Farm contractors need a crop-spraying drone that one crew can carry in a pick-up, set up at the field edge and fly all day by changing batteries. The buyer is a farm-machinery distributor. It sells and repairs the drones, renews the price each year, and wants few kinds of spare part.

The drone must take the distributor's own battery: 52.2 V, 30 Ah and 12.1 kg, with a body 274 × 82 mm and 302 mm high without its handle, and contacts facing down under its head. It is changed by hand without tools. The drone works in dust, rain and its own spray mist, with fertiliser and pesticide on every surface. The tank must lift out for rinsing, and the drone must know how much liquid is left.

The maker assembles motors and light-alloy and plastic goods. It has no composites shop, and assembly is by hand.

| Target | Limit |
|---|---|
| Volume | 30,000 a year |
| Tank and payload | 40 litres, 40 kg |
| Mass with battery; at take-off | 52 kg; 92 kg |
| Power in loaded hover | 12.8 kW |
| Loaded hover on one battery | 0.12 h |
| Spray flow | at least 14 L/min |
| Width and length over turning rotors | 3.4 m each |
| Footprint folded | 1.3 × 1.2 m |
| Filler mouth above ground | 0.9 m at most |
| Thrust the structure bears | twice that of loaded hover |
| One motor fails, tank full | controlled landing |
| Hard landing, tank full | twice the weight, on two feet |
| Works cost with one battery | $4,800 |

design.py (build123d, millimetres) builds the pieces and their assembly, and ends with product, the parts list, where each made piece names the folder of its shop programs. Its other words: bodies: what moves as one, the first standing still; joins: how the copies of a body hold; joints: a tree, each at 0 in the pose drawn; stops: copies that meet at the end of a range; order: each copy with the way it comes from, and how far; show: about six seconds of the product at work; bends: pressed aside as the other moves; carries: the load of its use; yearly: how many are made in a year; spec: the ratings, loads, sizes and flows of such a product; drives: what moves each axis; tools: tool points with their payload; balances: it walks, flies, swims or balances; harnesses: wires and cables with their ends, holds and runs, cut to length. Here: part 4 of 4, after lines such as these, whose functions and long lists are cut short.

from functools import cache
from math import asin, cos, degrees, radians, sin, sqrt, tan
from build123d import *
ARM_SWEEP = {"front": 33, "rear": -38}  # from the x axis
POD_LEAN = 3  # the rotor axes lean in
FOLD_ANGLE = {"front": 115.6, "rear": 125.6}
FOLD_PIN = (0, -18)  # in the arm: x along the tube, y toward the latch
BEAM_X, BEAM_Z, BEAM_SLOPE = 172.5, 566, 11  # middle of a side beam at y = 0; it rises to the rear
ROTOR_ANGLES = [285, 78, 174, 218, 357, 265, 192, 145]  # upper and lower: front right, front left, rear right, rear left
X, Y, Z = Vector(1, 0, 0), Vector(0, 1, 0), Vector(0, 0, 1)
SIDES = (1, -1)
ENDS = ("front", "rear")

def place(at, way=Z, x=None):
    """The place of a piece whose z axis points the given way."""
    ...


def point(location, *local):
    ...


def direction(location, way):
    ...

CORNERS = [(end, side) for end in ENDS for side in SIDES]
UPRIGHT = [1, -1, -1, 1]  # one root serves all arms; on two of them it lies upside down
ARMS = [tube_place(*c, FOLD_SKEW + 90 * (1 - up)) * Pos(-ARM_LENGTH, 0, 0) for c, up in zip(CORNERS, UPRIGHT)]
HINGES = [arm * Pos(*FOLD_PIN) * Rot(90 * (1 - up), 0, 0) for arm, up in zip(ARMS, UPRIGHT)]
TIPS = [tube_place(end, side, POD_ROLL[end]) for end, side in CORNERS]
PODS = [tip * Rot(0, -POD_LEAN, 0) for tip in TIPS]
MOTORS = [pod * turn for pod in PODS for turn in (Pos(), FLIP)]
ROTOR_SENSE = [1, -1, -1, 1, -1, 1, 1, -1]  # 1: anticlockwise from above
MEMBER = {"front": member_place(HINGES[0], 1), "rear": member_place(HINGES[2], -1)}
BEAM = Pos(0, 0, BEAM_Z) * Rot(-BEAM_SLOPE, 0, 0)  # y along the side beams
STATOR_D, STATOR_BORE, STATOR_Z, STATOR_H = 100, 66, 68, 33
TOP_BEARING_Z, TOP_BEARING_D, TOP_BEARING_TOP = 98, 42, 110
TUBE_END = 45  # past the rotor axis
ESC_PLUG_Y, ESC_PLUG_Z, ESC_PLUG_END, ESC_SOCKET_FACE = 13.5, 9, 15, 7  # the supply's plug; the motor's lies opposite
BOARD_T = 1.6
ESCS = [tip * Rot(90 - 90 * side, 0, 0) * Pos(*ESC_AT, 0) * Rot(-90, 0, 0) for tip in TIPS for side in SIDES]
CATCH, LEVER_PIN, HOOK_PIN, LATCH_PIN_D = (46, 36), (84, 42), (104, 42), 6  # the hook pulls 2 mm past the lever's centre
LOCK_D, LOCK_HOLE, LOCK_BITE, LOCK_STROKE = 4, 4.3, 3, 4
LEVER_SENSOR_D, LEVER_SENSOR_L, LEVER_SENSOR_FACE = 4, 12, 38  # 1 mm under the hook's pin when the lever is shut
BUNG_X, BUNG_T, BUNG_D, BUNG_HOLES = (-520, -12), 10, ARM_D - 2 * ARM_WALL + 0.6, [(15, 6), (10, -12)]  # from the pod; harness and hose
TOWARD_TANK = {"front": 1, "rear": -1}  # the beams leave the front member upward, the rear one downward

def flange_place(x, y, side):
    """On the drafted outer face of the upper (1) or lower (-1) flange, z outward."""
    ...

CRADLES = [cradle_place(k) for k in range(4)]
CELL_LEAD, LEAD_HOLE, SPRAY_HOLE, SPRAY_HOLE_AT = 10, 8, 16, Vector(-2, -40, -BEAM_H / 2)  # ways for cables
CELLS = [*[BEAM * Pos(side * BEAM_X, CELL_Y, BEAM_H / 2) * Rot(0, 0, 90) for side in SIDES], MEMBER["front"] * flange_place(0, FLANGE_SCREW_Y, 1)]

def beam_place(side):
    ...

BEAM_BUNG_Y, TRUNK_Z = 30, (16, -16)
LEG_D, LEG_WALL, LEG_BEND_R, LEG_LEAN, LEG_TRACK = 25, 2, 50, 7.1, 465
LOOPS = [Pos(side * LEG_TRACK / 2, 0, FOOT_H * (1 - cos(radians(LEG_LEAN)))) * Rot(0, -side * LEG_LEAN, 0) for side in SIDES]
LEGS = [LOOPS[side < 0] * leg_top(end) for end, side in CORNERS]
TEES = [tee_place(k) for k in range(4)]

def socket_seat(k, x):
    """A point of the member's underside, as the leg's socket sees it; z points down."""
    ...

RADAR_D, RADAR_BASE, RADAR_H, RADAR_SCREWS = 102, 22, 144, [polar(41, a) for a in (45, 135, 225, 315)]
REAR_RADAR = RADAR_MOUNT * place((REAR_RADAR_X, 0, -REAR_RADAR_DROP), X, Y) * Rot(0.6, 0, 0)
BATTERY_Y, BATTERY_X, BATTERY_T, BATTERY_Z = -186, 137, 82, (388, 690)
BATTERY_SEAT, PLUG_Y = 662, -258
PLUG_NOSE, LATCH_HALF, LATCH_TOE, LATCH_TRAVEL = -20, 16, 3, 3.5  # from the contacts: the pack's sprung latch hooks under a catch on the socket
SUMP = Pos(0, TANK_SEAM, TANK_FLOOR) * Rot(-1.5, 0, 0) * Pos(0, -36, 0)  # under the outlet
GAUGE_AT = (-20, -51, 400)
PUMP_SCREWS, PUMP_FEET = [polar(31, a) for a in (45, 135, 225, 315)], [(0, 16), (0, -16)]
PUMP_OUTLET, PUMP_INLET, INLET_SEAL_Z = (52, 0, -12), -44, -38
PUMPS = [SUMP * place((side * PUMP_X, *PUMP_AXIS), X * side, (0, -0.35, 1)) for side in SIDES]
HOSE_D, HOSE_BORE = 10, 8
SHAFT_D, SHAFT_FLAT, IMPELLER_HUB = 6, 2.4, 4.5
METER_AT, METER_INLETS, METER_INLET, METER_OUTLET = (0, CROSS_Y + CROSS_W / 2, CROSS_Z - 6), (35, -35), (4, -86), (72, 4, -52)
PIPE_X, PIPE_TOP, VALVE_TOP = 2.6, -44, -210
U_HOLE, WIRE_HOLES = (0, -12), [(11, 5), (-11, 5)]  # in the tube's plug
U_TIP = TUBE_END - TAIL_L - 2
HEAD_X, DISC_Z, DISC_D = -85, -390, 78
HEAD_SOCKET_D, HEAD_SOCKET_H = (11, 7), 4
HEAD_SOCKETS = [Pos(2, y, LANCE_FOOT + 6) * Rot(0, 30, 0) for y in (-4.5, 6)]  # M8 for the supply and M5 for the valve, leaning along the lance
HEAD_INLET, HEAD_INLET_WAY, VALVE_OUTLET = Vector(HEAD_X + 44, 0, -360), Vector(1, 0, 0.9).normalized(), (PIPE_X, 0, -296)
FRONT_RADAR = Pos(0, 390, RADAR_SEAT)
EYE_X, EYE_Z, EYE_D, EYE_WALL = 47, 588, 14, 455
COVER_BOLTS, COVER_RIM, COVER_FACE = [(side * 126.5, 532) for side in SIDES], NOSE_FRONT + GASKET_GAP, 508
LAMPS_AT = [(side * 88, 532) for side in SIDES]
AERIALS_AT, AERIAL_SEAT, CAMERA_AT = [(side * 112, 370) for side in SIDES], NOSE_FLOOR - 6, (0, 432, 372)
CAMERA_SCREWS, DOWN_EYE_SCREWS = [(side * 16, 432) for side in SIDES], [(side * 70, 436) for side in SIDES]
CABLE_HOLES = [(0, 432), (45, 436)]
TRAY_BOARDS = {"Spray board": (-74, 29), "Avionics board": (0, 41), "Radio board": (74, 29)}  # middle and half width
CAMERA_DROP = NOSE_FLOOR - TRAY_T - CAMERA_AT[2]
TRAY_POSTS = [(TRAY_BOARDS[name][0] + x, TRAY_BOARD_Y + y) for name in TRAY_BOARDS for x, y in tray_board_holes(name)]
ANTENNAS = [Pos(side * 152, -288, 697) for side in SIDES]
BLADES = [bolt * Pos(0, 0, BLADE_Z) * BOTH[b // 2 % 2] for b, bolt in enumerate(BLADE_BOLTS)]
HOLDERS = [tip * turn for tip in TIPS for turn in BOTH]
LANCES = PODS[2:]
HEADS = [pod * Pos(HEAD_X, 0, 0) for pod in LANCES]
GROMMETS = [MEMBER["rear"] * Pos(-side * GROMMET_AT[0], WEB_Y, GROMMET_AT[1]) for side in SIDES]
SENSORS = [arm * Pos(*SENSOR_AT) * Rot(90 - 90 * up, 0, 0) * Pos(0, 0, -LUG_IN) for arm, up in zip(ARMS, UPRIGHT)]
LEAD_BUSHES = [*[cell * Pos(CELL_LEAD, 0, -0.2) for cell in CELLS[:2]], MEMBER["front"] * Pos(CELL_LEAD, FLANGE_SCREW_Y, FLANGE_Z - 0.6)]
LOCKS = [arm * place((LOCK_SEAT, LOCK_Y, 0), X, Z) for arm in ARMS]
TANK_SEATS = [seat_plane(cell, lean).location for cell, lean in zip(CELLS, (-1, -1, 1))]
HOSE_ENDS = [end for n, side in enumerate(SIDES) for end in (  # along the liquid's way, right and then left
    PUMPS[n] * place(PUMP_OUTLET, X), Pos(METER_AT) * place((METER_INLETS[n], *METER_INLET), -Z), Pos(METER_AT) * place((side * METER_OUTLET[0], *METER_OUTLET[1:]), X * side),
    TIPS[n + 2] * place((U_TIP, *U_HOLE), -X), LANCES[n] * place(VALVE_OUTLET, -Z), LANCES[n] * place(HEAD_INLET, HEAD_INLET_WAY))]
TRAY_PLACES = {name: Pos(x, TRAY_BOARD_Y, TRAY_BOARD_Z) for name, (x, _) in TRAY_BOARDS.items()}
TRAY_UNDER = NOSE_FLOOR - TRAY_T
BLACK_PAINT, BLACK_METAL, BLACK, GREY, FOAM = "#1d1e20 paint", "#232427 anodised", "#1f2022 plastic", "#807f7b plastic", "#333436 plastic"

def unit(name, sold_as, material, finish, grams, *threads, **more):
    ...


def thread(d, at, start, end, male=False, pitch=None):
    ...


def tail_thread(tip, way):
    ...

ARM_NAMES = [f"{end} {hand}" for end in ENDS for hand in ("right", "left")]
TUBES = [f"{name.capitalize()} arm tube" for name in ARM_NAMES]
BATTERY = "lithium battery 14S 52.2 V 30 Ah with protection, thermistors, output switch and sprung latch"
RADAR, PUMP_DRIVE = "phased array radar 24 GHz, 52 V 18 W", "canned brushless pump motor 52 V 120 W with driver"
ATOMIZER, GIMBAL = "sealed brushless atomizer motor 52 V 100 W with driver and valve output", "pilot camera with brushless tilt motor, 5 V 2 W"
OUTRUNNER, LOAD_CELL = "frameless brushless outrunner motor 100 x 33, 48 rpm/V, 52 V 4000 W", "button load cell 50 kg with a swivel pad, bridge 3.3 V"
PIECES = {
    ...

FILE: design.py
    **unit("Holder sleeve", "rubber sleeve 50 x 53 x 70", "rubber EPDM", "black rubber", 19),
    **unit("Socket strip", "self-adhesive closed-cell EPDM foam strip 13 x 22 x 116", "foam", FOAM, 4),
    **unit("Nose strip", "self-adhesive closed-cell EPDM foam strip 13 x 15 x 306", "foam", FOAM, 7),
    **unit("Cradle catch", "rubber cord 6 x 20", "rubber EPDM", "black rubber", 0.7),
    **unit("Latch sensor", "Hall proximity switch 5 V, with bias magnet", "PA6", BLACK, 2),
    **unit("Lever sensor", "Hall proximity switch 5 V in a 4 mm barrel, with bias magnet", "PA6", BLACK, 1),
    **{tube: unit(tube, f"carbon fibre tube 50 x 46 x 744, cross-drilled for the {arm} arm", "carbon fibre composite", BLACK, 350)[tube] for tube, arm in zip(TUBES, ARM_NAMES)},
    **unit("Stator", OUTRUNNER, "laminated silicon steel and copper", "#3a2a1e paint", 850),
    **unit("Magnet ring", OUTRUNNER, "steel ring with neodymium magnets", "#3c3f43 paint", 340),
    **unit("Battery", BATTERY, "lithium cells in an aluminium case", "#36383a paint", 12100),
    **unit("Battery latch", BATTERY, "PA6-GF30", BLACK, 10),
    **unit("Battery socket", "blade battery connector, 13 blades, 60 V 300 A, with a catch, solder pins and four 10 mm2 leads", "PA6-GF30 and copper", BLACK, 160),
    **unit("Load cell", LOAD_CELL, "aluminium", "aluminium", 35),
    **unit("Cell pad", LOAD_CELL, "aluminium", "aluminium", 4),
    **unit("Radar base", RADAR, "aluminium", BLACK_PAINT, 330, *[thread(4, spot, 0, 10) for spot in RADAR_SCREWS]),
    **unit("Radar dome", RADAR, "PC", "#9b9da0 plastic", 320),
    **unit("Satellite antenna", "RTK satellite antenna, active 3.3 V, M8 stud", "ASA", GREY, 45, thread(8, (0, 0), 0, -13, True)),
    **unit("Aerial", "rod aerial 2.4 and 5.8 GHz, M6 stud", "TPU", BLACK, 12, thread(6, (0, 0), 0, 11, True)),
    **unit("Headlamp", "twin LED lamp with driver, 52 V 8 W", "PC", "#d9dde0 plastic", 30),
    **unit("Stereo camera", "stereo camera module, 94 mm base, 5 V 2 W", "aluminium", BLACK_PAINT, 45),
    **unit("Down camera", "stereo camera module, 224 mm base, 5 V 2 W", "aluminium", BLACK_PAINT, 130, *[thread(3, spot, 0, -8) for spot in DOWN_EYE_SCREWS]),
    **unit("Camera gimbal", GIMBAL, "PC", BLACK, 50, *[thread(3, (x, 0), CAMERA_DROP, CAMERA_DROP - 8) for x, _ in CAMERA_SCREWS]),
    **unit("Pilot camera", GIMBAL, "PC", BLACK, 55),
    **unit("Pump motor", PUMP_DRIVE, "PPS-GF40", BLACK, 300, *[thread(3, spot, 0, 8) for spot in PUMP_SCREWS], *[thread(4, spot, 60, 50) for spot in PUMP_FEET]),
    **unit("Pump rotor", PUMP_DRIVE, "PPS-GF40 on a stainless steel shaft", BLACK, 50, thread(4, (0, 0), -6.8 - IMPELLER_HUB, -12.5 - IMPELLER_HUB, True)),
    **unit("Suction filter", "suction strainer, 50 mesh, with two 20 mm outlets and a drain", "PP", BLACK, 130),
    **unit("Flow meter", "electromagnetic flow meter, two channels, 12 L/min, 52 V 1 W", "PP", BLACK, 260,
           *[tail_thread((x, *METER_INLET), -Z) for x in METER_INLETS], *[tail_thread((side * METER_OUTLET[0], *METER_OUTLET[1:]), X * side) for side in SIDES]),
    **unit("Level gauge", "weld-on capacitive level sensor 5 V", "HDPE", BLACK, 45),
    **unit("Vent valve", "umbrella check valve 20 mm, opens at 2 mbar", "rubber FKM", "black rubber", 0.7),
    **unit("Hose grommet", "flared rubber grommet for a 16 mm hole, 16 x 12, 3.5 mm panel", "rubber EPDM", "black rubber", 1),
    **unit("U piece", "hose return bend 10 mm with a barbed tail and a push-in socket", "PP", BLACK, 7,
           tail_thread(point(Rot(0, POD_LEAN, 0), U_TIP, *U_HOLE), direction(Rot(0, POD_LEAN, 0), -X))),
    **unit("Spray valve", "in-line solenoid valve 12 V 4 W, 10 mm push-in to barbed tail", "PP", BLACK, 70, tail_thread((0, 0, VALVE_OUTLET[2]), -Z)),
    **unit("Atomizer motor", ATOMIZER, "aluminium", BLACK_PAINT, 210, tail_thread(HEAD_INLET - X * HEAD_X, HEAD_INLET_WAY)),
    **unit("Atomizer rotor", ATOMIZER, "stainless steel", "stainless steel", 90, thread(4, (0, 0), DISC_Z - 2.3, DISC_Z - 12, True)),
}


# ---------------------------------------------------------------- bodies and joints
def nth(k, *names, each=1):
    """The copies of these pieces that belong to the k-th arm, motor or other group, counted from 0."""
    return [f"{name}-{k * each + i + 1}" for name in names for i in range(each)]


ROTOR_NAMES = [f"{arm} {deck} rotor" for arm in ARM_NAMES for deck in ("upper", "lower")]
BLADE_NAMES = [f"{rotor} blade {n}" for rotor in ROTOR_NAMES for n in (1, 2)]
HANDS = ("right", "left")
SPINDLE_CAPS = {m: f"Spindle cap-{n}" for n, m in enumerate((0, 1, 2, 3, 4, 6), 1)}
BLADE_COPIES = [copy for m, sense in enumerate(ROTOR_SENSE) for copy in nth(m // 2, "Blade CCW" if sense > 0 else "Blade CW", each=2)]
LENSES = nth(0, "Red lens", "Green lens", each=4)
BLADE_SWING, BATTERY_LIFT, STOW_SPLAY = 103, 320, {"front": -20, "rear": 38}
LEVER_OPEN, LEVER_END, HOOK_LIFT, HOOK_END = 45, 63, -52, -115
TUBE_COPIES = nth(0, *TUBES)


def hose_nut(n, station):
    """On the right (0) or left (1) side: at the pump, into and out of the flow meter, at the U piece, the valve and the atomizer."""
    return f"Hose nut-{6 * n + station + 1}"


def hook_rest(lever):
    """The hook's angle on the lever while its throat lies on the catch pin."""
    crank = Vector(*HOOK_PIN) - Vector(*LEVER_PIN)
    shut, now = (Vector(*LEVER_PIN) + crank.rotate(Axis.Z, angle) - Vector(*CATCH) for angle in (0, lever))
    return round(shut.get_angle(now) - lever, 1)


def arm_copies(k):
    copies = nth(k, "Arm root", "Hinge pin", "Hinge washer", "Hinge nut", "Lever pin", "Lever sensor", "Tube plug", "Holder sleeve") + [TUBE_COPIES[k], *LENSES[2 * k:2 * k + 2]]
    copies += nth(k, "Stop screw", "Tube screw", "Tube bung", "Motor bracket", "Pod cover", "Pod screw", "Pod nut", "Motor base", "Spindle", "Stator", "Base bearing inner ring", "Hub bearing inner ring",
                  "Circlip", "Controller housing", "Thermal pad", "Controller board", "Controller lid", "Controller holder", each=2)
    copies += nth(k, "Inner spacer", "Bracket pin", "Controller socket", "Controller gasket", "Supply plug", "Motor plug", each=2)
    copies += nth(k, "Bracket screw", "Bracket nut", "Holder screw", each=4) + nth(k, "Motor screw", "Controller board screw", each=8) + nth(k, "Controller lid screw", each=12)
    copies += [cap for m, cap in SPINDLE_CAPS.items() if m // 2 == k]
    if k >= 2:
        copies += nth(k - 2, "U piece", "Down pipe", "Lance stem", "Lance shell", "Lance cover", "Spray valve", "Atomizer motor") + nth(k - 2, "Lance screw", each=3)
        copies += nth(k - 2, "Collar screw", each=2) + [hose_nut(k - 2, station) for station in (3, 4, 5)]
    return copies


BODIES = {
    "frame": ["Front member-1"],
    **{f"{name} arm": arm_copies(k) for k, name in enumerate(ARM_NAMES)},
    **{f"{name} lever": nth(k, "Latch lever", "Hook pin", "Lock barrel") for k, name in enumerate(ARM_NAMES)},
    **{f"{name} lock": nth(k, "Lock bolt") for k, name in enumerate(ARM_NAMES)},
    **{f"{name} hook": nth(k, "Latch hook") for k, name in enumerate(ARM_NAMES)},
    **{name: nth(m, "Rotor hub", "Magnet ring", "Base bearing outer ring", "Bearing spacer", "Hub bearing outer ring", "Fan plate", "Blade clamp") + nth(m, "Fan screw", "Blade bolt", each=2)
       + nth(m, "Blade sleeve", "Wave washer", each=2) + nth(m, "Friction washer", each=4) for m, name in enumerate(ROTOR_NAMES)},
    **{name: [BLADE_COPIES[b], f"Blade tang-{b + 1}"] for b, name in enumerate(BLADE_NAMES)},
    **{f"{hand} disc": nth(k, "Atomizer rotor", "Atomizer disc", "Disc nut") for k, hand in enumerate(HANDS)},
    **{f"{hand} pump": nth(k, "Pump rotor", "Impeller", "Impeller nut") for k, hand in enumerate(HANDS)},
    "camera": ["Pilot camera-1"],
    "battery": ["Battery-1"],
    "battery latch": ["Battery latch-1"],
}


def hinge(moves, on, where, sense=1, **more):
    return {"name": moves, "type": "hinge", "on": on, "moves": moves, "at": where.position, "axis": direction(where, Z) * sense, **more}


def rotor_turn(m, heading):
    """The turn of a rotor that brings its first blade to a heading from the x axis."""
    return round((ROTOR_SENSE[m] * (heading - ROTOR_ANGLES[m])) % 360)


def stowed(k):
    """An arm's four blades swung back along it, a little away from the body."""
    end, side = CORNERS[k]
    heading = 90 + side * (ARM_SWEEP[end] + 90 + STOW_SPLAY[end])
    return {**{ROTOR_NAMES[m]: rotor_turn(m, heading + 90) for m in (2 * k, 2 * k + 1)}, **{BLADE_NAMES[4 * k + b]: 90 if b % 2 else -90 for b in range(4)}}


def unlatched(k):
    return {f"{ARM_NAMES[k]} lock": LOCK_STROKE, f"{ARM_NAMES[k]} lever": LEVER_OPEN, f"{ARM_NAMES[k]} hook": HOOK_LIFT}


def arm_joints(k):
    name, end = ARM_NAMES[k], CORNERS[k][0]
    if end == "front":  # the rotors behind it are turned out of its way
        neighbour = {ROTOR_NAMES[m]: rotor_turn(m, 30 * CORNERS[k][1]) for m in (2 * k + 4, 2 * k + 5)}
    else:  # the front arm folds first
        neighbour = {**unlatched(k - 2), **stowed(k - 2), f"{ARM_NAMES[k - 2]} arm": FOLD_ANGLE["front"]}
    catch = nth(k, "Latch hook", "Catch pin")  # the bolt is drawn, the lever comes over centre, and only then can the claw leave its pin
    off_the_pin = {**stowed(k), **neighbour, f"{name} arm": 60}  # on the pin the hook only follows its lever; its whole swing is free once the arm has been folded away
    return [hinge(f"{name} arm", "frame", ARMS[k] * Pos(*FOLD_PIN), -1, range=[0, FOLD_ANGLE[end]], after={**unlatched(k), **stowed(k), **neighbour}, holds_by=catch),
            hinge(f"{name} lever", f"{name} arm", ARMS[k] * Pos(*LEVER_PIN), range=[0, LEVER_END], after={f"{name} lock": LOCK_STROKE, f"{name} hook": HOOK_LIFT},
                  holds_by=nth(k, "Lock bolt", "Arm root")),
            hinge(f"{name} hook", f"{name} lever", ARMS[k] * Pos(*HOOK_PIN), range=[HOOK_END, 0], after=off_the_pin, holds_by=catch),
            {**hinge(f"{name} lock", f"{name} lever", LOCKS[k], range=[0, LOCK_STROKE], holds_by=nth(k, "Lock barrel", "Lock bolt")), "type": "slide"}]


JOINTS = [
    *[joint for k in range(4) for joint in arm_joints(k)],
    *[hinge(name, f"{ARM_NAMES[m // 2]} arm", PODS[m // 2] * Pos(0, 0, (-1) ** m * TOP_BEARING_Z), ROTOR_SENSE[m]) for m, name in enumerate(ROTOR_NAMES)],
    *[hinge(name, ROTOR_NAMES[b // 2], BLADES[b], range=[-BLADE_SWING, BLADE_SWING], holds_by=[f"Friction washer-{2 * b + 2}", BLADE_COPIES[b]]) for b, name in enumerate(BLADE_NAMES)],
    *[hinge(f"{hand} disc", f"rear {hand} arm", head * Pos(0, 0, DISC_Z + 30)) for hand, head in zip(HANDS, HEADS)],
    *[hinge(f"{hand} pump", "frame", pump) for hand, pump in zip(HANDS, PUMPS)],
    hinge("camera", "frame", place(CAMERA_AT, X), range=[-90, 30]),
    {"name": "battery", "type": "slide", "on": "frame", "moves": "battery", "at": (0, BATTERY_Y, BATTERY_SEAT), "axis": Z, "range": [0, BATTERY_LIFT], "comes_out": True,
     "after": {"battery latch": LATCH_TRAVEL}, "holds_by": ["Battery latch-1", "Battery socket-1"]},
    {"name": "battery latch", "type": "slide", "on": "battery", "moves": "battery latch", "at": (0, PLUG_Y + PLUG_NOSE, BATTERY_Z[1]), "axis": Y, "range": [0, LATCH_TRAVEL],
     "holds_by": ["Battery-1", "Battery latch-1"]},
]
STOPS = [
    *[stop for k, name in enumerate(ARM_NAMES) for stop in (
        {"joint": f"{name} arm", "at": 0, "between": [f"Stop screw-{2 * k + 1}", f"{CORNERS[k][0].title()} member-1"]},
        {"joint": f"{name} arm", "at": FOLD_ANGLE[CORNERS[k][0]], "between": [TUBE_COPIES[k], f"Arm cradle-{k + 1}"]},
        {"joint": f"{name} lever", "at": 0, "between": [f"Latch lever-{k + 1}", TUBE_COPIES[k]]})],
    {"joint": "battery", "at": 0, "between": ["Battery-1", "Battery socket-1"]},
]
DRIVES = [
    *[{"joint": name, "by": nth(m, "Stator", "Magnet ring"), "rated": 10, "peak": 20, "speed": 15000} for m, name in enumerate(ROTOR_NAMES)],
    *[{"joint": f"{hand} disc", "by": nth(k, "Atomizer motor", "Atomizer rotor"), "rated": 0.14, "peak": 0.25, "speed": 84000} for k, hand in enumerate(HANDS)],  # 100 W: 8 L/min at 6500 rpm, 1.8 at 14000
    *[{"joint": f"{hand} pump", "by": nth(k, "Pump motor", "Pump rotor"), "rated": 0.12, "peak": 0.25, "speed": 54000} for k, hand in enumerate(HANDS)],
    {"joint": "camera", "by": ["Camera gimbal-1", "Pilot camera-1"], "rated": 0.03, "peak": 0.06, "speed": 90},
]
JOINS = [
    *[[copy, f"{CORNERS[k][0].title()} member-1", "press"] for k in range(4) for copy in nth(k, "Hinge bush", each=2) + nth(k, "Catch pin")],
    *[[*nth(k, a, b), how] for k in range(4) for a, b, how in (("Lever pin", "Arm root", "press"), ("Hook pin", "Latch lever", "press"), ("Lever sensor", "Arm root", "glue"),
                                                               ("Cradle catch", "Arm cradle", "glue"))],
    *[[f"{name}-{k + 1}", tube, how] for k, tube in enumerate(TUBE_COPIES) for name, how in (("Arm root", "glue"), ("Tube plug", "press"), ("Holder sleeve", "glue"))],
    *[[f"{hand.title()} beam-1", f"{end.title()} member-1", "glue"] for hand in HANDS for end in ENDS],
    *[[copy, f"{CORNERS[k][0].title()} member-1", "press"] for k in range(4) for copy in nth(k, "Beam dowel", each=2)],
    *[[*nth(m, a, b), how] for m in range(8) for a, b, how in (("Spindle", "Motor base", "press"), ("Stator", "Motor base", "press"), ("Magnet ring", "Rotor hub", "glue"),
                                                               ("Base bearing outer ring", "Rotor hub", "press"), ("Hub bearing outer ring", "Rotor hub", "press"),
                                                               ("Bracket pin", "Motor bracket", "press"), ("Controller socket", "Controller board", "solder"),
                                                               ("Controller socket", "Controller housing", "glue"), ("Supply plug", "Controller socket", "snap"),
                                                               ("Motor plug", "Controller socket", "snap"))],
    *[[copy, f"{hand.title()} beam-1", "crimp"] for n, hand in enumerate(HANDS)  # rivet nuts are upset behind the wall
      for copy in nth(n, "Cradle nut", each=2) + nth(n + 2, "Cradle nut", each=2) + nth(n, "Guide nut", each=4)],
    *[[f"Beam bung-{n}", f"{hand.title()} beam-1", "press"] for n, hand in enumerate(HANDS, 1)],
    *[[f"Lead bush-{n}", f"{piece}-1", "press"] for n, piece in enumerate(("Right beam", "Left beam", "Front member"), 1)],
    *[[cap, f"Spindle-{m + 1}", "press"] for m, cap in SPINDLE_CAPS.items()],
    *[[blade, f"Blade tang-{b + 1}", "overmould"] for b, blade in enumerate(BLADE_COPIES)],
    *[[lens, f"Controller housing-{m + 1}", "glue"] for m, lens in enumerate(LENSES)],
    *[[f"Foot-{k + 1}", f"Landing loop-{k // 2 + 1}", "glue"] for k in range(4)],
    *[[*nth(k, a, b), how] for k in range(2) for a, b, how in (("Down pipe", "U piece", "press"), ("Spray valve", "Down pipe", "press"))],  # push-in fittings with collet and O-ring
    *[[f"U piece-{k + 1}", f"Tube plug-{k + 3}", "press"] for k in range(2)],
    *[[f"Latch sensor-{k + 1}", f"{CORNERS[k][0].title()} member-1", "glue"] for k in range(4)],
    *[[copy, TUBE_COPIES[k], "press"] for k in range(4) for copy in nth(k, "Tube bung", each=2)],
    *[[copy, "Front cover-1", "glue"] for copy in nth(0, "Headlamp", each=2)],
    *[[*nth(0, a, b), how] for a, b, how in (("Pump cradle", "Tank", "weld"), ("Level gauge", "Tank", "weld"), ("Lid seal", "Tank lid", "press"),
                                             ("Vent cap", "Tank lid", "weld"), ("Vent valve", "Vent cap", "snap"), ("Stereo camera", "Nose hood", "glue"),
                                             ("Socket strip", "Rear hood", "glue"), ("Nose strip", "Nose hood", "glue"), ("Spray cable bush", "Left beam", "press"), ("Battery socket", "Power board", "solder"))],
    *[[*nth(k, half, "Lance stem"), "clamp"] for k in range(2) for half in ("Lance shell", "Lance cover")],
    *[[seat, "Tank-1", "weld"] for seat in nth(0, "Tank seat", each=3)],
    *[[*nth(k, "Tank seat", "Cell pad"), "rests"] for k in range(3)],  # the tank is weighed, and lifts out once its two hose nuts and three plugs are undone
]


# ---------------------------------------------------------------- order of assembly
def put(copies, way=None, travel=60, where=Pos()):
    """A step; the copies come from this way, as the given place sees it."""
    return {"put": [copies] if isinstance(copies, str) else copies, **({"from": direction(where, way), "travel": travel} if way else {})}


def steer(copies, where, *moves):
    """A step of several straight moves, from the copies' places outward."""
    return {"put": copies, "path": [direction(where, move) for move in moves]}


def group(name, *steps):
    return {"group": name, "steps": steps}


def motor_steps(m):
    at = MOTORS[m]
    return [
        group(f"rotor {m + 1}", put(nth(m, "Rotor hub")), put(nth(m, "Hub bearing inner ring", "Hub bearing outer ring"), Z, 30, at), put(nth(m, "Bearing spacer", "Inner spacer"), -Z, 40, at),
              put(nth(m, "Base bearing inner ring", "Base bearing outer ring"), -Z, 20, at), put(nth(m, "Magnet ring"), -Z, 50, at), put(nth(m, "Fan plate"), Z, 25, at),
              put(nth(m, "Fan screw", each=2), Z, 20, at)),
        group(f"stator {m + 1}", put(nth(m, "Motor base")), put(nth(m, "Spindle"), -Z, 100, at), put(nth(m, "Stator"), Z, 90, at)),
        group(f"bracket {m + 1}", put(nth(m, "Motor bracket")), put(nth(m, "Bracket pin"), Z, 40, at))]

def controller_steps(m):
    at = ESCS[m]
    return [group(f"bridge {m + 1}", put(nth(m, "Controller board")), put(nth(m, "Controller socket"), -Z, 30, at)),
            group(f"controller {m + 1}", put(nth(m, "Controller housing")), put(LENSES[m], Z, 20, at), put(nth(m, "Thermal pad"), -Z, 30, at), put(f"@bridge {m + 1}", -Z, 30, at),
                  put(nth(m, "Controller board screw", each=4), -Z, 30, at), put(nth(m, "Controller gasket"), -Z, 20, at), put(nth(m, "Controller lid"), -Z, 20, at),
                  put(nth(m, "Controller lid screw", each=6), -Z, 20, at))]


def arm_steps(k):
    arm, tip, pod, pair = ARMS[k], TIPS[k], PODS[k], (2 * k, 2 * k + 1)
    aside = [step for m in pair for step in (*motor_steps(m), *controller_steps(m))]
    plug, pull = f"Tube plug-{k + 1}", (Vector(*CATCH) - Vector(*HOOK_PIN)).normalized()
    if k >= 2:  # the hose is made fast on the U piece in the open, and goes in with the plug
        aside.append(group(f"tube end {k + 1}", put(plug), put(nth(k - 2, "U piece"), X, 80, tip), put(hose_nut(k - 2, 3), -X, 20, tip)))
        plug = f"@tube end {k + 1}"
    steps = [put(nth(k, "Arm root")), put(TUBE_COPIES[k], X, 100, arm), *[put(f"Tube screw-{m + 1}", Z * side, 20, arm) for m, side in zip(pair, SIDES)],
             put(nth(k, "Stop screw", each=2), X, 20, arm), put(nth(k, "Lever sensor"), Y, 30, arm), put(nth(k, "Latch lever"), Y, 40, arm), put(nth(k, "Lever pin"), Z, 40, arm),
             steer(nth(k, "Lock barrel", "Lock bolt"), arm, X * 15, Y * 30), put(nth(k, "Holder sleeve"), X, 220, tip),
             *[put(f"Tube bung-{m + 1}", X, TUBE_END + 20 - x, tip) for m, x in zip(pair, BUNG_X)],
             *[put(f"@bracket {m + 1}", Z, 40, MOTORS[m]) for m in pair], put(nth(k, "Bracket screw", each=4), Z, 60, pod), put(nth(k, "Bracket nut", each=4), -Z, 60, pod),
             steer([plug], Pos(), direction(tip, X) * 10, direction(pod, X) * 70)]
    for m in pair:
        steps += [put(f"@stator {m + 1}", Z, 40, MOTORS[m]), put(nth(m, "Motor screw", each=4), Z, 70, MOTORS[m]), put(f"@rotor {m + 1}", Z, 90, MOTORS[m]),
                  put(nth(m, "Circlip"), Z, 40, MOTORS[m])]
    if k >= 2:
        steps.append(put(nth(k - 2, "Down pipe"), -Z, 120, pod))
    steps += [put(f"@controller {m + 1}", Z, 60, ESCS[m]) for m in pair]
    steps += [step for m in pair for step in (put(nth(m, "Controller holder"), Z, 40, HOLDERS[m]), put(nth(m, "Holder screw", each=2), Z, 20, HOLDERS[m]))]
    steps += [steer(nth(m, name), ESCS[m], X * 8, Z * 40) for m in pair for name in ("Motor plug", "Supply plug")]
    return [*aside, group(f"arm {k + 1}", *steps),
            put(f"@arm {k + 1}", X, 120, arm), put(nth(k, "Hinge pin"), Z, 90, HINGES[k]), *[put(nth(k, name), -Z, 20, HINGES[k]) for name in ("Hinge washer", "Hinge nut")],
            steer(nth(k, "Latch hook"), arm, pull * 2.5, pull.cross(Z) * 40), put(nth(k, "Hook pin"), Z, 40, arm)]


def pod_steps(k):
    pod = PODS[k]
    return [put(f"Pod cover-{2 * k + 1}", Y, 80, pod), put(f"Pod cover-{2 * k + 2}", -Y, 80, pod), put(nth(k, "Pod screw", each=2), Y, 70, pod), put(nth(k, "Pod nut", each=2), -Y, 60, pod)]


def blade_steps(m):
    at, washers, pair = MOTORS[m], nth(m, "Friction washer", each=4), (2 * m, 2 * m + 1)
    blades = [group(f"blade {b + 1}", put(nth(b, "Blade tang")), put(BLADE_COPIES[b], Z, 45, at)) for b in pair]  # moulded round its tang
    layers = [nth(m, "Blade sleeve", each=2), washers[::2], *[[f"@blade {b + 1}"] for b in pair], washers[1::2], nth(m, "Wave washer", each=2), nth(m, "Blade clamp"),
              nth(m, "Blade bolt", each=2), *[[cap] for n, cap in SPINDLE_CAPS.items() if n == m]]
    return blades + [put(layer, Z, 45, at) for layer in layers]


def nut_step(n, station):
    return put(hose_nut(n, station), Z, 16, HOSE_ENDS[6 * n + station])


def lance_steps(k):
    pod = LANCES[k]
    return [put(nth(k, "Lance stem"), -Z, 90, pod), put(nth(k, "Spray valve"), -Z, 20, pod), put(nth(k, "Lance shell"), Y, 40, pod),
            put(nth(k, "Atomizer motor", "Atomizer rotor"), -Y, 60, pod), put(nth(k, "Atomizer disc"), -Z, 30, pod), put(nth(k, "Disc nut"), -Z, 20, pod),
            put(nth(k, "Lance cover"), -Y, 40, pod), put(nth(k, "Lance screw", each=3) + nth(k, "Collar screw", each=2), -Y, 40, pod), nut_step(k, 4), nut_step(k, 5)]


def sideways(name, each, travel, first=0, way=X):
    """Two steps: the right-hand copies from the right, the left-hand ones from the left."""
    return [put(nth(first + k, name, each=each), way * side, travel) for k, side in enumerate(SIDES)]


def frame_steps():
    steps = [put("Front member-1"), put(["Right beam-1", "Left beam-1"], -Y, 70, BEAM), put(nth(0, "Beam bung", each=2), -Y, 310, BEAM),
             put("Rear member-1", -Y, 70, BEAM), *sideways("Beam dowel", 2, 20), *sideways("Beam dowel", 2, 20, 2), *sideways("Beam screw", 4, 20), *sideways("Beam screw", 4, 20, 2),
             put("Middle member-1", Z), *sideways("Middle sleeve", 2, 40), *sideways("Middle screw", 2, 50), put("Flow meter-1", Y), put(nth(0, "Meter screw", each=2), Y, 20),
             *sideways("Guide nut", 4, 20, way=-X), *sideways("Battery guide", 1, 30, way=-X), *sideways("Guide screw", 4, 40, way=-X)]
    for k in range(4):
        steps += [put(nth(k, "Cradle nut", each=2), X, 20, CRADLES[k]), put(nth(k, "Arm cradle"), X, 40, CRADLES[k]), put(nth(k, "Cradle screw", each=2), X, 50, CRADLES[k]),
                  *[put(f"Hinge bush-{2 * k + n + 1}", Z * side, 15, HINGES[k]) for n, side in enumerate(SIDES)], put(nth(k, "Catch pin"), Z, 60, HINGES[k]),
                  put(nth(k, "Latch sensor"), Y, 30, ARMS[k]), put(nth(k, "Cradle catch"), Y, 30, CRADLES[k])]
    for k, cell in enumerate(CELLS):
        steps += [put(nth(k, "Lead bush"), Z, 20, LEAD_BUSHES[k]), put(nth(k, "Load cell", "Cell pad"), Z, 20, cell), put(nth(k, "Cell screw", each=2), Z, 20, cell)]
    return steps + [put("Spray cable bush-1", -Z, 20, BEAM), put(nth(0, "Hose grommet", each=2), Y, 90, MEMBER["rear"])]


def gear_steps():
    steps = []
    for n, hand in enumerate(HANDS):
        legs = [step for k in (n, n + 2) for step in (put(f"{ARM_NAMES[k].capitalize()} socket-1", -Z, 70, LEGS[k]), put(nth(k, "Leg bolt"), Y, 50, LEGS[k]), put(nth(k, "Leg nut"), -Y, 20, LEGS[k]))]
        steps += [group(f"{hand} gear", put(nth(n, "Landing loop")), put(nth(n, "Foot", each=2), -Z, 40, LOOPS[n]), *legs), put(f"@{hand} gear", -Z)]
    steps += [put(nth(k, "Socket screw", each=2), Z, 20, LEGS[k] * socket_seat(k, 0)) for k in range(4)]
    for k, end in zip((0, 2), ENDS):
        steps += [put(nth(k, "Tee clamp"), -Z, 30, TEES[k]), put(f"{end.title()} crossbar-1", Z, 30, TEES[k]), put(nth(k + 1, "Tee clamp"), Z, 30, TEES[k])]
    steps += [step for k in range(4) for step in (put(nth(k, "Tee cap"), Z, 30, TEES[k]), put(nth(k, "Tee screw", each=2), Z, 30, TEES[k]))]
    return steps + [put("Radar bracket-1", -Z, 30), put(nth(0, "Radar strap", each=2), Z, 30), put(nth(0, "Strap screw", each=4), Z, 30),
                    put(nth(1, "Radar base", "Radar dome"), -Z, 80), put(nth(0, "Rear radar screw", each=2), -Z, 20, REAR_RADAR)]


def tail_steps():
    at = MEMBER["rear"]
    return [put("Battery socket-1", Z, 40, at), put(nth(0, "Battery socket screw", each=2), Z, 40, at * flange_place(0, 0, 1)), put(nth(1, "Board spacer", each=4), Y, 20, at),
            put("Power board-1", Y, 30, at), put(nth(1, "Spacer screw", "Tie post", each=2), Y, 20, at), put("Rear tub-1", Y, 120, at),
            put(nth(0, "Rear tub screw", each=2), Z, 20, at * flange_place(0, 0, -1))]


def nose_steps():
    at = MEMBER["front"]
    return [group("nose", put("Avionics tray-1"), put("Down camera-1", -Z, 20), put(["Camera gimbal-1", "Pilot camera-1"], -Z, 40), put(nth(0, "Camera screw", each=4), Z, 20),
                  put(nth(0, *TRAY_BOARDS), Z, 20), put(nth(0, "Tray board screw", each=len(TRAY_POSTS)), Z, 20), put("Nose tub-1", Z, 40),
                  put(nth(0, "Tray screw", each=4), Z, 100), put(nth(0, "Aerial", each=2), -Z, 20)),
            put("@nose", Y, 40, at), put(nth(0, "Nose tub screw", each=4), Y, 20, at), put(nth(0, "Board spacer", each=4), Y, 20, at), put("Distribution board-1", Z, 100, at),
            put(nth(0, "Spacer screw", "Tie post", each=2), Y, 20, at)]


def hood_steps():
    at = MEMBER["rear"]
    return [group("rear hood", put("Rear hood-1"), put("Socket strip-1", -Z, 150), put(nth(0, "Satellite antenna", each=2), Z, 20), put(nth(0, "Antenna nut", each=2), -Z, 20)),
            put("@rear hood", Z, 150, at), put(nth(0, "Rear hood screw", each=4), -Z, 20, at), put(nth(0, "Hood bolt", each=4), -Y, 20, at),
            group("nose hood", put("Nose hood-1"), put("Nose strip-1", -Y, 20), steer(["Stereo camera-1"], Pos(), -Y * 10, -Z * 110), put(nth(0, "Radar base", "Radar dome"), Z, 50),
                  put(nth(0, "Front radar screw", each=4), -Z, 120)),
            put("@nose hood", Z, 120), put(nth(0, "Nose hood screw", each=2), -Z, 90), put(nth(1, "Nose hood screw", each=2), -Z, 20), put("Cover gasket-1", Y, 20),
            group("front cover", put("Front cover-1"), put(nth(0, "Headlamp", each=2), Y, 30)), put("@front cover", Y, 30), put(nth(0, "Front cover screw", each=2), Y, 60)]


def tank_steps():
    pumps = [group(f"{hand} pump", put(nth(k, "Pump motor", "Pump rotor")), *[put(nth(k, name), -Z, 30, at) for name in ("Pump seal", "Impeller", "Impeller nut", "Pump volute")],
                   put(nth(k, "Volute screw", each=4), -Z, 20, at), put(nth(k, "Hose connector"), X, 20, at)) for k, (hand, at) in enumerate(zip(HANDS, PUMPS))]
    return [*pumps, group("pumps", put("Suction filter-1"), put("Spigot seal-1", Z, 20, SUMP), *sideways("Inlet seal", 1, 20), put("@right pump", X, 30), put("@left pump", -X, 30)),
            group("lid", put("Tank lid-1"), put("Vent cap-1", Z, 20), put("Vent valve-1", -Z, 50), put("Lid seal-1", -Z, 30)),
            group("tank", put("Tank-1"), put("Pump cradle-1", -Z, 40, SUMP), put("@pumps", -Z, 80, SUMP), *sideways("Pump screw", 2, 20), put("Level gauge-1", -Y, 20),
                  *[put(nth(k, "Tank seat"), Z, 20, seat) for k, seat in enumerate(TANK_SEATS)], put("@lid", Z, 40), nut_step(0, 0), nut_step(1, 0)),
            nut_step(0, 2), nut_step(1, 2), put("@tank", Z, 520), nut_step(0, 1), nut_step(1, 1)]


ORDER = [*frame_steps(), *gear_steps(), *tail_steps(), *nose_steps(), *[step for k in range(4) for step in arm_steps(k)], *[step for m in range(8) for step in blade_steps(m)],
         *lance_steps(0), *lance_steps(1), *[step for k in range(4) for step in pod_steps(k)], *tank_steps(), *hood_steps(), put(["Battery-1", "Battery latch-1"], Z, BATTERY_LIFT)]

FLIGHT = 360
STOWED = {joint: angle for k in range(4) for joint, angle in stowed(k).items()}
TUCK = [{0: 27, 2: -27}, {4: -32, 5: -22, 6: 32, 7: 22}]
SHOW = [
    {"light": True, "seconds": 0.2},
    {"move": {**{name: FLIGHT + STOWED[name] for name in ROTOR_NAMES}, **{f"{hand} {what}": 2 * FLIGHT for hand in HANDS for what in ("disc", "pump")}, "camera": -70},
     "seconds": 3, "steady": True},
    {"move": {**{name: STOWED[name] for name in BLADE_NAMES}, **{f"{name} lock": LOCK_STROKE for name in ARM_NAMES}}, "seconds": 0.6},
    *[{"move": {f"{name} {part}": angle for name in ARM_NAMES for part, angle in (("lever", lever), ("hook", hook))}, "seconds": 0.15}
      for lever, hook in ((25, hook_rest(25)), (LEVER_OPEN, hook_rest(LEVER_OPEN)), (LEVER_OPEN, HOOK_LIFT))],
    *[{"move": {f"{end} {hand} arm": FOLD_ANGLE[end] for hand in HANDS}, "seconds": 1} for end in ENDS],
    *[{"move": {ROTOR_NAMES[m]: FLIGHT + STOWED[ROTOR_NAMES[m]] + ROTOR_SENSE[m] * turn for m, turn in turns.items()}, "seconds": 0.25} for turns in TUCK],
]


# ---------------------------------------------------------------- wiring
VOLTS, HOVER_AMPS, PHASE_AMPS, TRUNK_AMPS = 52.2, 30, 41, 63
ARM_TERMINALS, TRUNK_TERMINALS = [(25, y) for y in (22, 8, -6, -20)], [(66, 36), (76, -20)]  # plus and minus in turn, on both heavy boards
AERIAL_PORTS = [(19, -15), (19, 7)]
PHASES, CONTROLLER_NETS, BUS_NETS = ["U", "V", "W"], ["MOTOR_H", "MOTOR_L", "GND"], ["GND", "BUS_H", "BUS_L"]
TRUNK_NETS = ["MOTOR_H", "MOTOR_L", "BUS_H", "BUS_L", "+5V", "GND", "LOCK3", "LOCK4"]
AVIONICS_NETS = ["AUX", "GND", "MOTOR_H", "MOTOR_L", "BUS_H", "BUS_L", "+5V", "LAMP", "LOCK1", "LOCK2", "LOCK3", "LOCK4"]
RADIO_NETS = ["AUX", "GND", "LINK_TX", "LINK_RX", "GNSS1_TX", "GNSS1_RX", "GNSS2_TX", "GNSS2_RX"]
PILOT_NETS = ["+5V", "GND", "USB_P", "USB_N"]


def camera_nets(which):
    return ["+5V", "GND", f"{which}_TX", f"{which}_RX"]


def latch_nets(k):
    """The claw's switch, and the lever's, which takes its return through the first: the arm counts as locked only when both are on."""
    return [f"HALL{k + 1}", "GND", f"CLAW{k + 1}"], [f"HALL{k + 1}", f"CLAW{k + 1}", f"LOCK{k + 1}"]


def cell_nets(n):
    return ["+3V3", "GND", f"CELL{n}_P", f"CELL{n}_N"]


COLOURS = ["red", "black", "yellow", "green", "white", "blue", "orange", "violet", "grey", "brown", "pink", "white"]
HEAVY_BOARD = {"front": "Distribution board-1", "rear": "Power board-1"}
LANES = {"plus": (-4.5, 10), "minus": (-4.5, -10), "signals": (0.4, 3), "pumps": (-3.5, 0), "coax": (1, -2), "cell": (1, -6)}  # in a side beam: outboard and up
THREE_CORES, FOUR_CORES, BUS_CABLE = ("3x0.08 PTFE cable", 2.8), ("4x0.08 PTFE cable", 3), ("4x0.14 PTFE cable", 3.5)
MOTOR_BUS, SENSOR_CABLE = ("3x0.14 screened twisted PTFE cable", 2.8), ("3x0.08 PTFE cable", 2.2)
NOSE_OPEN, AMBER = "Tie post-1", "orange"


def socket(board, ref, **more):
    return {"board": board, "ref": ref, "keyed": "label", **more}


def threaded(board, ref):
    """A plug whose housing goes on after its wires are drawn in."""
    return socket(board, ref, fitted_in_place=True)


def on(copy, by, where, at, out, **more):
    return {"on": copy, "by": by, "at": point(where, *at), "out": direction(where, out), **more}


def hold(how, copy, where, at, way):
    return {how: copy, "at": point(where, *at), "along": direction(where, way)}


def through(where, *spots):
    return [point(where, *spot) for spot in spots]


def by_member(end, side, *spots):
    """Points beside an end member; x counts outward on the given side."""
    return [point(MEMBER[end], side * TOWARD_TANK[end] * x, y, z) for x, y, z in spots]


def in_beam(side, lane, *stations):
    x, z = LANES[lane]
    return [point(beam_place(side), side * x, y, z) for y in stations]


def into_beam(end, side, lane):
    """From beside a heavy board, through the member's window, into the side beam."""
    x, z = LANES[lane]
    return by_member(end, side, (136 + x, 48 + x, z), (163 + x, 27, z), (BEAM_X + x, 5, z)) + in_beam(side, lane, *((240, 120) if end == "front" else (-190, -70)))


def wires(nets, size, amps=0.1, a="a", b="b", first=1):
    """Pin for pin; the first two wires carry the current."""
    return [[net, f"{a}.{first + n}", f"{b}.{n + 1}", f"{size} {COLOURS[n]}", amps if n < 2 else 0.05] for n, net in enumerate(nets)]


def cable(kind, d, nets=(), amps=0.1, a="a", b="b", first=1, far=1):
    cores = [[net, str(first + n), str(far + n), COLOURS[n], amps if n < 2 else 0.05] for n, net in enumerate(nets)]
    return [{"kind": kind, "d": d, "from": a, "to": b, **({"cores": cores} if nets else {})}]


def hose(colour):
    return cable(f"PU hose {HOSE_D}x{HOSE_BORE} {colour}", HOSE_D)


def link(name, after, a, b, way, cover=None, **parts):
    """A harness of one run; way is its free length and the points that it is led by."""
    run = ["a", *way, "b"]
    return {"name": name, "after": after, "ends": {"a": a, "b": b}, "runs": [{"via": run, "cover": cover} if cover else run], **parts}


def controller_plug(m, side):
    """The supply's plug (1) or the motor's (-1)."""
    plug, poles = (f"Supply plug-{m + 1}", 5) if side > 0 else (f"Motor plug-{m + 1}", 3)
    return on(f"Controller socket-{m + 1}", f"heavy-duty {poles}", ESCS[m], (ESC_PLUG_END, side * ESC_PLUG_Y, ESC_PLUG_Z), X, row=direction(ESCS[m], -Y), drawn=plug, after=plug, amps=60, mm2=6)


def lever_plug(k, side, mate, **more):
    """Half of the inline pair that lies in the tube's mouth."""
    return {"by": "PicoBlade 3", "at": point(ARMS[k], 140, 13, -5 * UPRIGHT[k]), "out": direction(ARMS[k], X * side), "row": direction(ARMS[k], Z), "body": f"{ARM_NAMES[k]} arm",
            "mates": f"{ARM_NAMES[k].capitalize()} {mate}", **more}


def lever_lead(k):
    """Threaded in through the sensor's seat."""
    sensor = on(f"Lever sensor-{k + 1}", "lead", ARMS[k], (HOOK_PIN[0], LEVER_SENSOR_FACE - LEVER_SENSOR_L, 0), -Y)
    return link(f"{ARM_NAMES[k].capitalize()} lever", f"Holder sleeve-{k + 1}", sensor, lever_plug(k, -1, "arm.lever", fitted_in_place=True), [42],
                cables=cable(*SENSOR_CABLE, latch_nets(k)[1], 0.05))


def arm_harness(k):
    """Finished and tested first, then drawn into the bare tube with its bungs; its inner ends are made fast once the arm is on the frame."""
    (end, side), arm, tip, n = CORNERS[k], ARMS[k], TIPS[k], k % 2
    board, up, on_frame = HEAVY_BOARD[end], UPRIGHT[k], f"Hook pin-{k + 1}"
    ends = {"signals": socket(board, f"J{13 + n}", after=on_frame)}
    holds = {"post": {"tie": f"Tie post-{k + 1}", "at": by_member(end, side, (81, 96, -6))[0], "along": direction(MEMBER[end], Y), "after": on_frame},
             **{name: {**hold("by", bung, tip, (x, 0, 6), X), "after": bung} for name, bung, x in zip(("root", "tip"), nth(k, "Tube bung", each=2), BUNG_X)}}
    slack = [(90, 124, -8), (125, 148, -12), (162, 132, -13), (176, 95, -10), (178, 60, -3)] if end == "front" else [(88, 125, -2), (118, 148, 6), (148, 125, 10), (156, 88, 10), (180, 50, 8)]
    fold = ["post", 485, *by_member(end, side, *slack), *through(arm, (18, 8, 6 * up), (70, 0, 6 * up)), "root"]
    runs, table, cables = [["signals", 31, "post"], {"via": fold, "cover": "braid"}, {"via": ["root", 525, "tip"], "cover": "ties"}], [], []
    for i, hand in enumerate(SIDES):
        m, supply = 2 * k + i, f"supply{i}"
        ends[supply] = controller_plug(m, 1)
        turn = through(tip, (TUBE_END + 1, hand * 11, 5), (66, hand * 24, 2 - hand * 10), (58, hand * 38, -hand * 18), (40, hand * 46, -hand * 21), (5, hand * 49, -hand * 19),
                       (-30, hand * 48, -hand * 18))
        runs.append(["tip", 240 - 5 * i, *turn, supply])
        for j, (net, colour) in enumerate((("VBAT", "red"), ("GND", "black"))):
            lug = 2 * i + j
            ends[f"lug{lug}"] = socket(board, f"J{6 * n + lug + 1}", by="ring M4", out=X * side, after=on_frame)
            runs.append([f"lug{lug}", (80, 73, 69, 70)[lug] - 7 * (side == TOWARD_TANK[end]), "post"])
            table.append([net, f"lug{lug}.1", f"{supply}.{1 + j}", f"AWG10 silicone {colour}", HOVER_AMPS])
        cables += cable(*MOTOR_BUS, CONTROLLER_NETS, 0.05, "signals", supply, 3 * i + 1, 3)
    ends["lever"] = lever_plug(k, 1, "lever.b")
    runs.append(["root", 135, "lever"])
    cables += cable(*SENSOR_CABLE, latch_nets(k)[1], 0.05, "signals", "lever", 7)
    if end == "rear":
        ends["head"] = on(f"Atomizer motor-{n + 1}", "M8 4", HEADS[n] * HEAD_SOCKETS[0], (0, 0, HEAD_SOCKET_H), Z, fitted_in_place=True, after=f"Disc nut-{n + 1}")
        lance = through(PODS[k], (58, -12, -18), (42, -13, -38), (0, -13, -38), (-8, -4, -43), (-5.3, 0, -58), (-5.3, 0, -186), (-16, 0, -200), (-37, 0, -220), (-54, -4, -260))
        runs.append(["tip", 440, point(tip, TUBE_END + 1, -11, -0.5), *lance, "head"])
        cables += cable(*BUS_CABLE, [f"ATOMIZER{n + 1}", *BUS_NETS], 2, "signals", "head", 10)
    return {"name": f"{ARM_NAMES[k].capitalize()} arm", "after": f"Holder sleeve-{k + 1}", "ends": ends, "holds": holds, "runs": runs, "wires": table, "cables": cables}


def motor_leads(m):
    coil = on(f"Stator-{m + 1}", "lead", MOTORS[m], (0, 43.5, STATOR_Z - 3.5), -Z, row=direction(MOTORS[m], X), pitch=5.4)
    table = [[phase, f"a.{n}", f"b.{n}", "AWG10 silicone black", PHASE_AMPS] for n, phase in enumerate(PHASES, 1)]
    return link(f"Motor {m + 1}", f"Motor plug-{m + 1}", coil, {**controller_plug(m, -1), "fitted_in_place": True}, [100, *through(MOTORS[m], (-3, 46, 40), (-14, 48, 24), (-34, 46, 20))], wires=table)


def latch_lead(k):
    end, side = CORNERS[k]
    way = [(186, 62, -17), (169, 88, -19), (155, 104, -2), (110, 86, 8)] if end == "front" else [(185, 60, -16), (140, 70, -8), (105, 80, 7)]
    return link(f"{ARM_NAMES[k].capitalize()} latch", NOSE_OPEN, on(f"Latch sensor-{k + 1}", "lead", SENSORS[k], (-7, 0, 2.5), -X), socket(HEAVY_BOARD[end], f"J{17 + k % 2}"),
                [180 if end == "front" else 160, *by_member(end, side, *way)], cables=cable(*THREE_CORES, latch_nets(k)[0]))


def side_harnesses(n):
    """What runs along the right or left side."""
    side, hand, pump, pod, tip, arm = SIDES[n], HANDS[n].title(), PUMPS[n], LANCES[n], TIPS[n + 2], ARMS[n + 2]
    found = []
    for j, (lane, net, colour) in enumerate((("plus", "VBAT", "red"), ("minus", "GND", "black"))):
        lug = socket(HEAVY_BOARD["front"], f"J{6 * n + 5 + j}", by="ring M5", out=X * side, fitted_in_place=True)
        lead = on("Battery socket-1", "lead", MEMBER["rear"], (-side * 60, 48, 54 - 11 * j), X * -side)
        front = by_member("front", side, (112, 66, TRUNK_TERMINALS[j][1] * 0.8)) + into_beam("front", side, lane)
        rear = by_member("rear", side, (106, 48, 44 - 17 * j)) + into_beam("rear", side, lane)
        way = [(392, 391, 408, 400)[2 * n + j], *front, "bung", 435 - 12 * j, *reversed(rear)]
        bung = hold("by", f"Beam bung-{n + 1}", beam_place(side), (0, BEAM_BUNG_Y, TRUNK_Z[j]), -Y)
        found.append(link(f"{hand} trunk {lane}", NOSE_OPEN, lug, lead, way, holds={"bung": bung}, wires=[[net, "a.1", "b.1", f"10 mm2 silicone {colour}", TRUNK_AMPS]]))
    coax = [(61, 400, 440), (side * 95, 385, 455), (side * 116, 362, 495), *into_beam("front", side, "coax"), *reversed(into_beam("rear", side, "coax")),
            *by_member("rear", side, (122, 72, 6), (134, 88, 26), (150, 68, 28))]
    cell = [*in_beam(side, "cell", 10), *reversed(into_beam("front", side, "cell")), (side * 110, 362, 492), (side * 100, 388, 462)]
    spray = [(side * 105, -112, 520), (side * 150, -114, 500), (side * 188, -140, 530), (side * 196, -195, 600), *through(GROMMETS[n], (0, 0, 0), (0, 16, 0)),
             *through(arm, (62, 0, -12 * UPRIGHT[n + 2])), *through(tip, *[(x, *U_HOLE) for x in BUNG_X])]
    return found + [
        link(f"{hand} satellite coax", NOSE_OPEN, socket("Radio board-1", f"J{3 + n}", exit=-Y), on(f"Satellite antenna-{n + 1}", "SMA", ANTENNAS[n], (0, 0, -13), -Z), [(955, 1078)[n], *coax],
             cables=cable("coax RG178", 1.8)),
        link(f"{hand} load cell", NOSE_OPEN, on(f"Load cell-{n + 1}", "lead", CELLS[n], (CELL_LEAD, 0, 0), -Z), threaded("Spray board-1", f"J{3 + n}"), [(730, 548)[n], *cell],
             cables=cable(*FOUR_CORES, cell_nets(n + 1))),
        link(f"{hand} aerial", "@nose", on(f"Aerial-{n + 1}", "lead", Pos(*AERIALS_AT[n], AERIAL_SEAT), (0, 0, 11), Z),
             on("Radio board-1", "U.FL", TRAY_PLACES["Radio board"], (*AERIAL_PORTS[n], BOARD_T + 3.4), Z, exit=(0, -1, 0) if side > 0 else (-1, 0, 0)),
             [(45, 235)[n], (side * 104, 368, 440), *[(0, 385, 446)] * n], cables=cable("coax 1.13", 1.13)),
        link(f"{hand} headlamp", "Cover gasket-1", on(f"Headlamp-{n + 1}", "lead", Pos(), (LAMPS_AT[n][0], COVER_FACE - 14, LAMPS_AT[n][1]), -Y), socket(HEAVY_BOARD["front"], f"J{19 + n}"),
             [220, (side * 70, 465, 525), (side * 35, 440, 490), (side * 38, 395, 545)], "twisted", wires=wires(["LAMPS", "LAMPS_LOW"], "AWG24 silicone", 0.15)),
        link(f"{hand} valve", f"Disc nut-{n + 1}", on(f"Spray valve-{n + 1}", "lead", pod, (PIPE_X - 13, 0, -213), -X),
             on(f"Atomizer motor-{n + 1}", "M5 3", HEADS[n] * HEAD_SOCKETS[1], (0, 0, HEAD_SOCKET_H), Z), [110, *through(pod, (-36, 7, -220), (-56, 6, -265))],
             cables=cable("2x0.14 PTFE cable", 2.8, ["VALVE", "VALVE_LOW"], 0.35)),
        link(f"{hand} pump", "@tank", on(f"Pump motor-{n + 1}", "lead", pump, (27, 0, 52), X), on("Flow meter-1", "M8 4", Pos(METER_AT), (side * 50, 4, -70), -Z),
             [265, (side * 124, -66, 310), (side * 100, -66, 380), (side * 58, -104, 450)], cables=cable("4x0.34 cable", 4.6, ["PUMPS", *BUS_NETS], 2.3)),
        link(f"{hand} pump hose", "@tank", on(f"Hose connector-{n + 1}", "fitting", pump, PUMP_OUTLET, X), on("Flow meter-1", "fitting", Pos(METER_AT), (METER_INLETS[n], *METER_INLET), -Z),
             [236, (side * 60, -82, 350), (side * 38, -106, 440)], cables=hose("black")),
        link(f"{hand} arm hose", f"Holder sleeve-{n + 3}", on("Flow meter-1", "fitting", Pos(METER_AT), (side * METER_OUTLET[0], *METER_OUTLET[1:]), X * side, after=f"Hook pin-{n + 3}"),
             on(f"U piece-{n + 1}", "fitting", tip, (U_TIP, *U_HOLE), -X, after=f"@tube end {n + 3}"), [1146, *spray], cables=hose(AMBER)),
        link(f"{hand} lance hose", f"Lance cover-{n + 1}", on(f"Spray valve-{n + 1}", "fitting", pod, VALVE_OUTLET, -Z), on(f"Atomizer motor-{n + 1}", "fitting", pod, HEAD_INLET, HEAD_INLET_WAY),
             [85], cables=hose(AMBER))]

def body_harnesses():
    front, rear, avionics, spray, radio = *HEAVY_BOARD.values(), "Avionics board-1", "Spray board-1", "Radio board-1"
    trunk = [by_member(end, 1, (92, 78, 16), (114, 68, 8)) + into_beam(end, 1, "signals") for end in ENDS]
    pumps = [(-90, 378, 470), (-118, 364, 506), *into_beam("front", -1, "pumps"), *in_beam(-1, "pumps", -15), point(beam_place(-1), *SPRAY_HOLE_AT), (-150, -72, 512), (-105, -74, 535)]
    ties = {name: hold("tie", "Landing loop-2", LEGS[3], (0, LEG_D / 2 + 2.2, z), Z) for name, z in (("upper", 90), ("lower", 250))}
    radar, tray = ["RADAR", *BUS_NETS], Pos(0, 0, TRAY_UNDER)
    return [
        link("Trunk signals", NOSE_OPEN, socket(front, "J15"), socket(rear, "J15"), [832, *trunk[0], *reversed(trunk[1])], cables=cable("8x0.08 screened twisted-pair PTFE cable", 3.9, TRUNK_NETS)),
        link("Spray cable", NOSE_OPEN, threaded(spray, "J2"), on("Flow meter-1", "lead", Pos(METER_AT), (-56, 10, -31), -X), [697, *pumps],
             cables=cable("4x0.5 PTFE cable", 4.8, ["PUMPS", *BUS_NETS], 4.6)),
        link("Spray link", NOSE_OPEN, socket(front, "J22"), socket(spray, "J1"), [90, (-52, 398, 486), (-56, 382, 460)], "twisted", wires=wires(["PUMPS", *BUS_NETS], "AWG20 silicone", 4.7)),
        link("Avionics link", NOSE_OPEN, socket(front, "J21"), socket(avionics, "J1"), [80, (0, 384, 480), (0, 374, 452)], "twisted", wires=wires(AVIONICS_NETS, "AWG26 PTFE", 0.3)),
        link("Radio link", "@nose", socket(avionics, "J2"), socket(radio, "J1"), [55, (42, 397, 452)], wires=wires(RADIO_NETS, "AWG26 PTFE", 0.15)),
        link("Front load cell", NOSE_OPEN, on("Load cell-3", "lead", CELLS[2], (CELL_LEAD, 0, 0), -Z), threaded(spray, "J5"),
             [215, *by_member("front", 1, (10, 32, 12), (-10, 49, -15), (-30, 52, -48)), (-75, 400, 452)], cables=cable(*FOUR_CORES, cell_nets(3))),
        link("Down camera", "@nose", on("Down camera-1", "lead", tray, (*CABLE_HOLES[1], 0), Z), socket(avionics, "J4"), [75, (34, 426, 450)], wires=wires(camera_nets("DOWN"), "AWG28 PTFE", 0.3)),
        link("Pilot camera", "@nose", on("Camera gimbal-1", "lead", tray, (*CABLE_HOLES[0], 0), Z), socket(radio, "J2"), [115, (25, 432, 462)], "twisted", wires=wires(PILOT_NETS, "AWG28 PTFE", 0.4)),
        link("Stereo camera", "@nose hood", on("Stereo camera-1", "lead", Pos(0, EYE_WALL, EYE_Z), (-20, -10, -8), -Z), socket(avionics, "J3"), [200, (-14, 438, 500)], "sleeve",
             wires=wires(camera_nets("FRONT"), "AWG28 PTFE", 0.3)),
        link("Front radar", "@nose hood", on("Radar base-1", "lead", FRONT_RADAR, (0, 17, -34), -Z), socket(front, "J16"), [100, (0, 398, 545), (0, 375, 550)], "sleeve",
             wires=wires(radar, "AWG24 PTFE", 0.35)),
        link("Rear radar", "Rear tub screw-1", socket(rear, "J16"), on("Radar base-2", "lead", REAR_RADAR, (0, 17, -34), -Z),
             [240, *by_member("rear", -1, (95, 92, 18), (125, 82, -10), (150, 58, -38)), "upper", 163, "lower", 210, (-178, -396, 268), (-160, -394, 205)], holds=ties,
             cables=cable(*BUS_CABLE, radar, 0.35)),
        link("Level gauge", "@tank", on("Level gauge-1", "lead", Pos(GAUGE_AT), (14, -16, 25), -Y), on("Flow meter-1", "M8 3", Pos(METER_AT), (0, 4, -70), -Z), [85],
             cables=cable("3x0.14 cable", 3, ["+5V", "GND", "LEVEL"]))]


# Supply rails
#   VBAT   52.2 V from the battery, which switches and guards its own output; 250 A in loaded hover. The battery socket is soldered into the power board;
#          two pairs of 10 mm2 run on to the distribution board. Each controller has its own AWG10 pair and a sealed 60 A plug: 30 A in hover, 77 A for seconds.
#   Fused from VBAT: PUMPS 6.3 A (spray board, flow meter, both pumps), ATOMIZER1 and 2 3 A, RADAR 1 A at each end, LAMPS 1 A, AUX 1 A (avionics and radio boards).
#   +5V, +3V3 are made on each board in the nose, apart for flight processor, radio and outside loads; HALL1 to 4 are fused from it at 0.1 A; +12V, +3V3 on each controller board.
# Rotor motors: a bridge on each controller board, three AWG10 leads and a sealed 60 A plug (32 A rms with a full tank, 41 at rated torque, 82 at the peak);
#   no encoder: the board reads the three phase currents both ways, and the three phase voltages. Commanded on the MOTOR bus (CAN, twisted and screened), on which the battery reports too.
# Pumps, atomizers, flow meter, radars: drivers built in, on the payload BUS (CAN). Each atomizer switches its valve, and has sealed plugs, as the lance is wet inside; the flow meter reads the level gauge.
# Load cells: spray board. Latch sensors, stereo cameras, headlamps: avionics board. Antennas and the pilot camera with its tilt motor: radio board.
# There is no stop button on the airframe: the pilot stops the motors by radio, and the battery's button cuts VBAT.
HARNESSES = [*map(arm_harness, range(4)), *map(motor_leads, range(8)), *map(latch_lead, range(4)), *map(lever_lead, range(4)), *side_harnesses(0), *side_harnesses(1), *body_harnesses()]


ROTOR_THRUST = 230  # newtons from each rotor: twice its share of the 92 kg at take-off


def plain(value):
    """Vectors and tuples as lists of short numbers."""
    if isinstance(value, dict):
        return {key: plain(item) for key, item in value.items()}
    if isinstance(value, float):
        return round(value, 6)
    return value if value is None or isinstance(value, (str, int)) else [plain(item) for item in value]


product = plain({
    "name": "Crop-spraying drone with four coaxial rotor pairs",
    "yearly": 30000,
    "pieces": PIECES,
    "bodies": BODIES,
    "joins": JOINS,
    "joints": JOINTS,
    "stops": STOPS,
    "bends": [[f"Cradle catch-{k + 1}", tube] for k, tube in enumerate(TUBE_COPIES)],
    "drives": DRIVES,
    "tools": [{"on": "Tank-1", "at": (0, 90, 540), "payload_kg": 40}],
    "balances": True,
    "harnesses": HARNESSES,
    "order": ORDER,
    "show": SHOW,
    "carries": [{"on": ["Tank-1"], "newtons": 400}],
    "spec": {
        "grams": 52000, "size": [None, None, 820], "volts": VOLTS, "watts": 12800, "run_hours": 0.12,  # in loaded hover
        "loads": [{"on": f"Rotor hub-{m + 1}", "newtons": ROTOR_THRUST, "way": Z} for m in (0, 4)],
        "flows": [{"of": "water", "in": point(SUMP, 0, 0, 10), "out": point(PUMPS[0], PUMP_OUTLET[0] - 2, *PUMP_OUTLET[1:]), "bore": 6},
                  {"of": "water", "bar": 1.5, "in": point(TIPS[2], TUBE_END - 12, *U_HOLE), "out": point(LANCES[0], PIPE_X, 0, VALVE_OUTLET[2] + 2), "bore": 6}],
    },
})
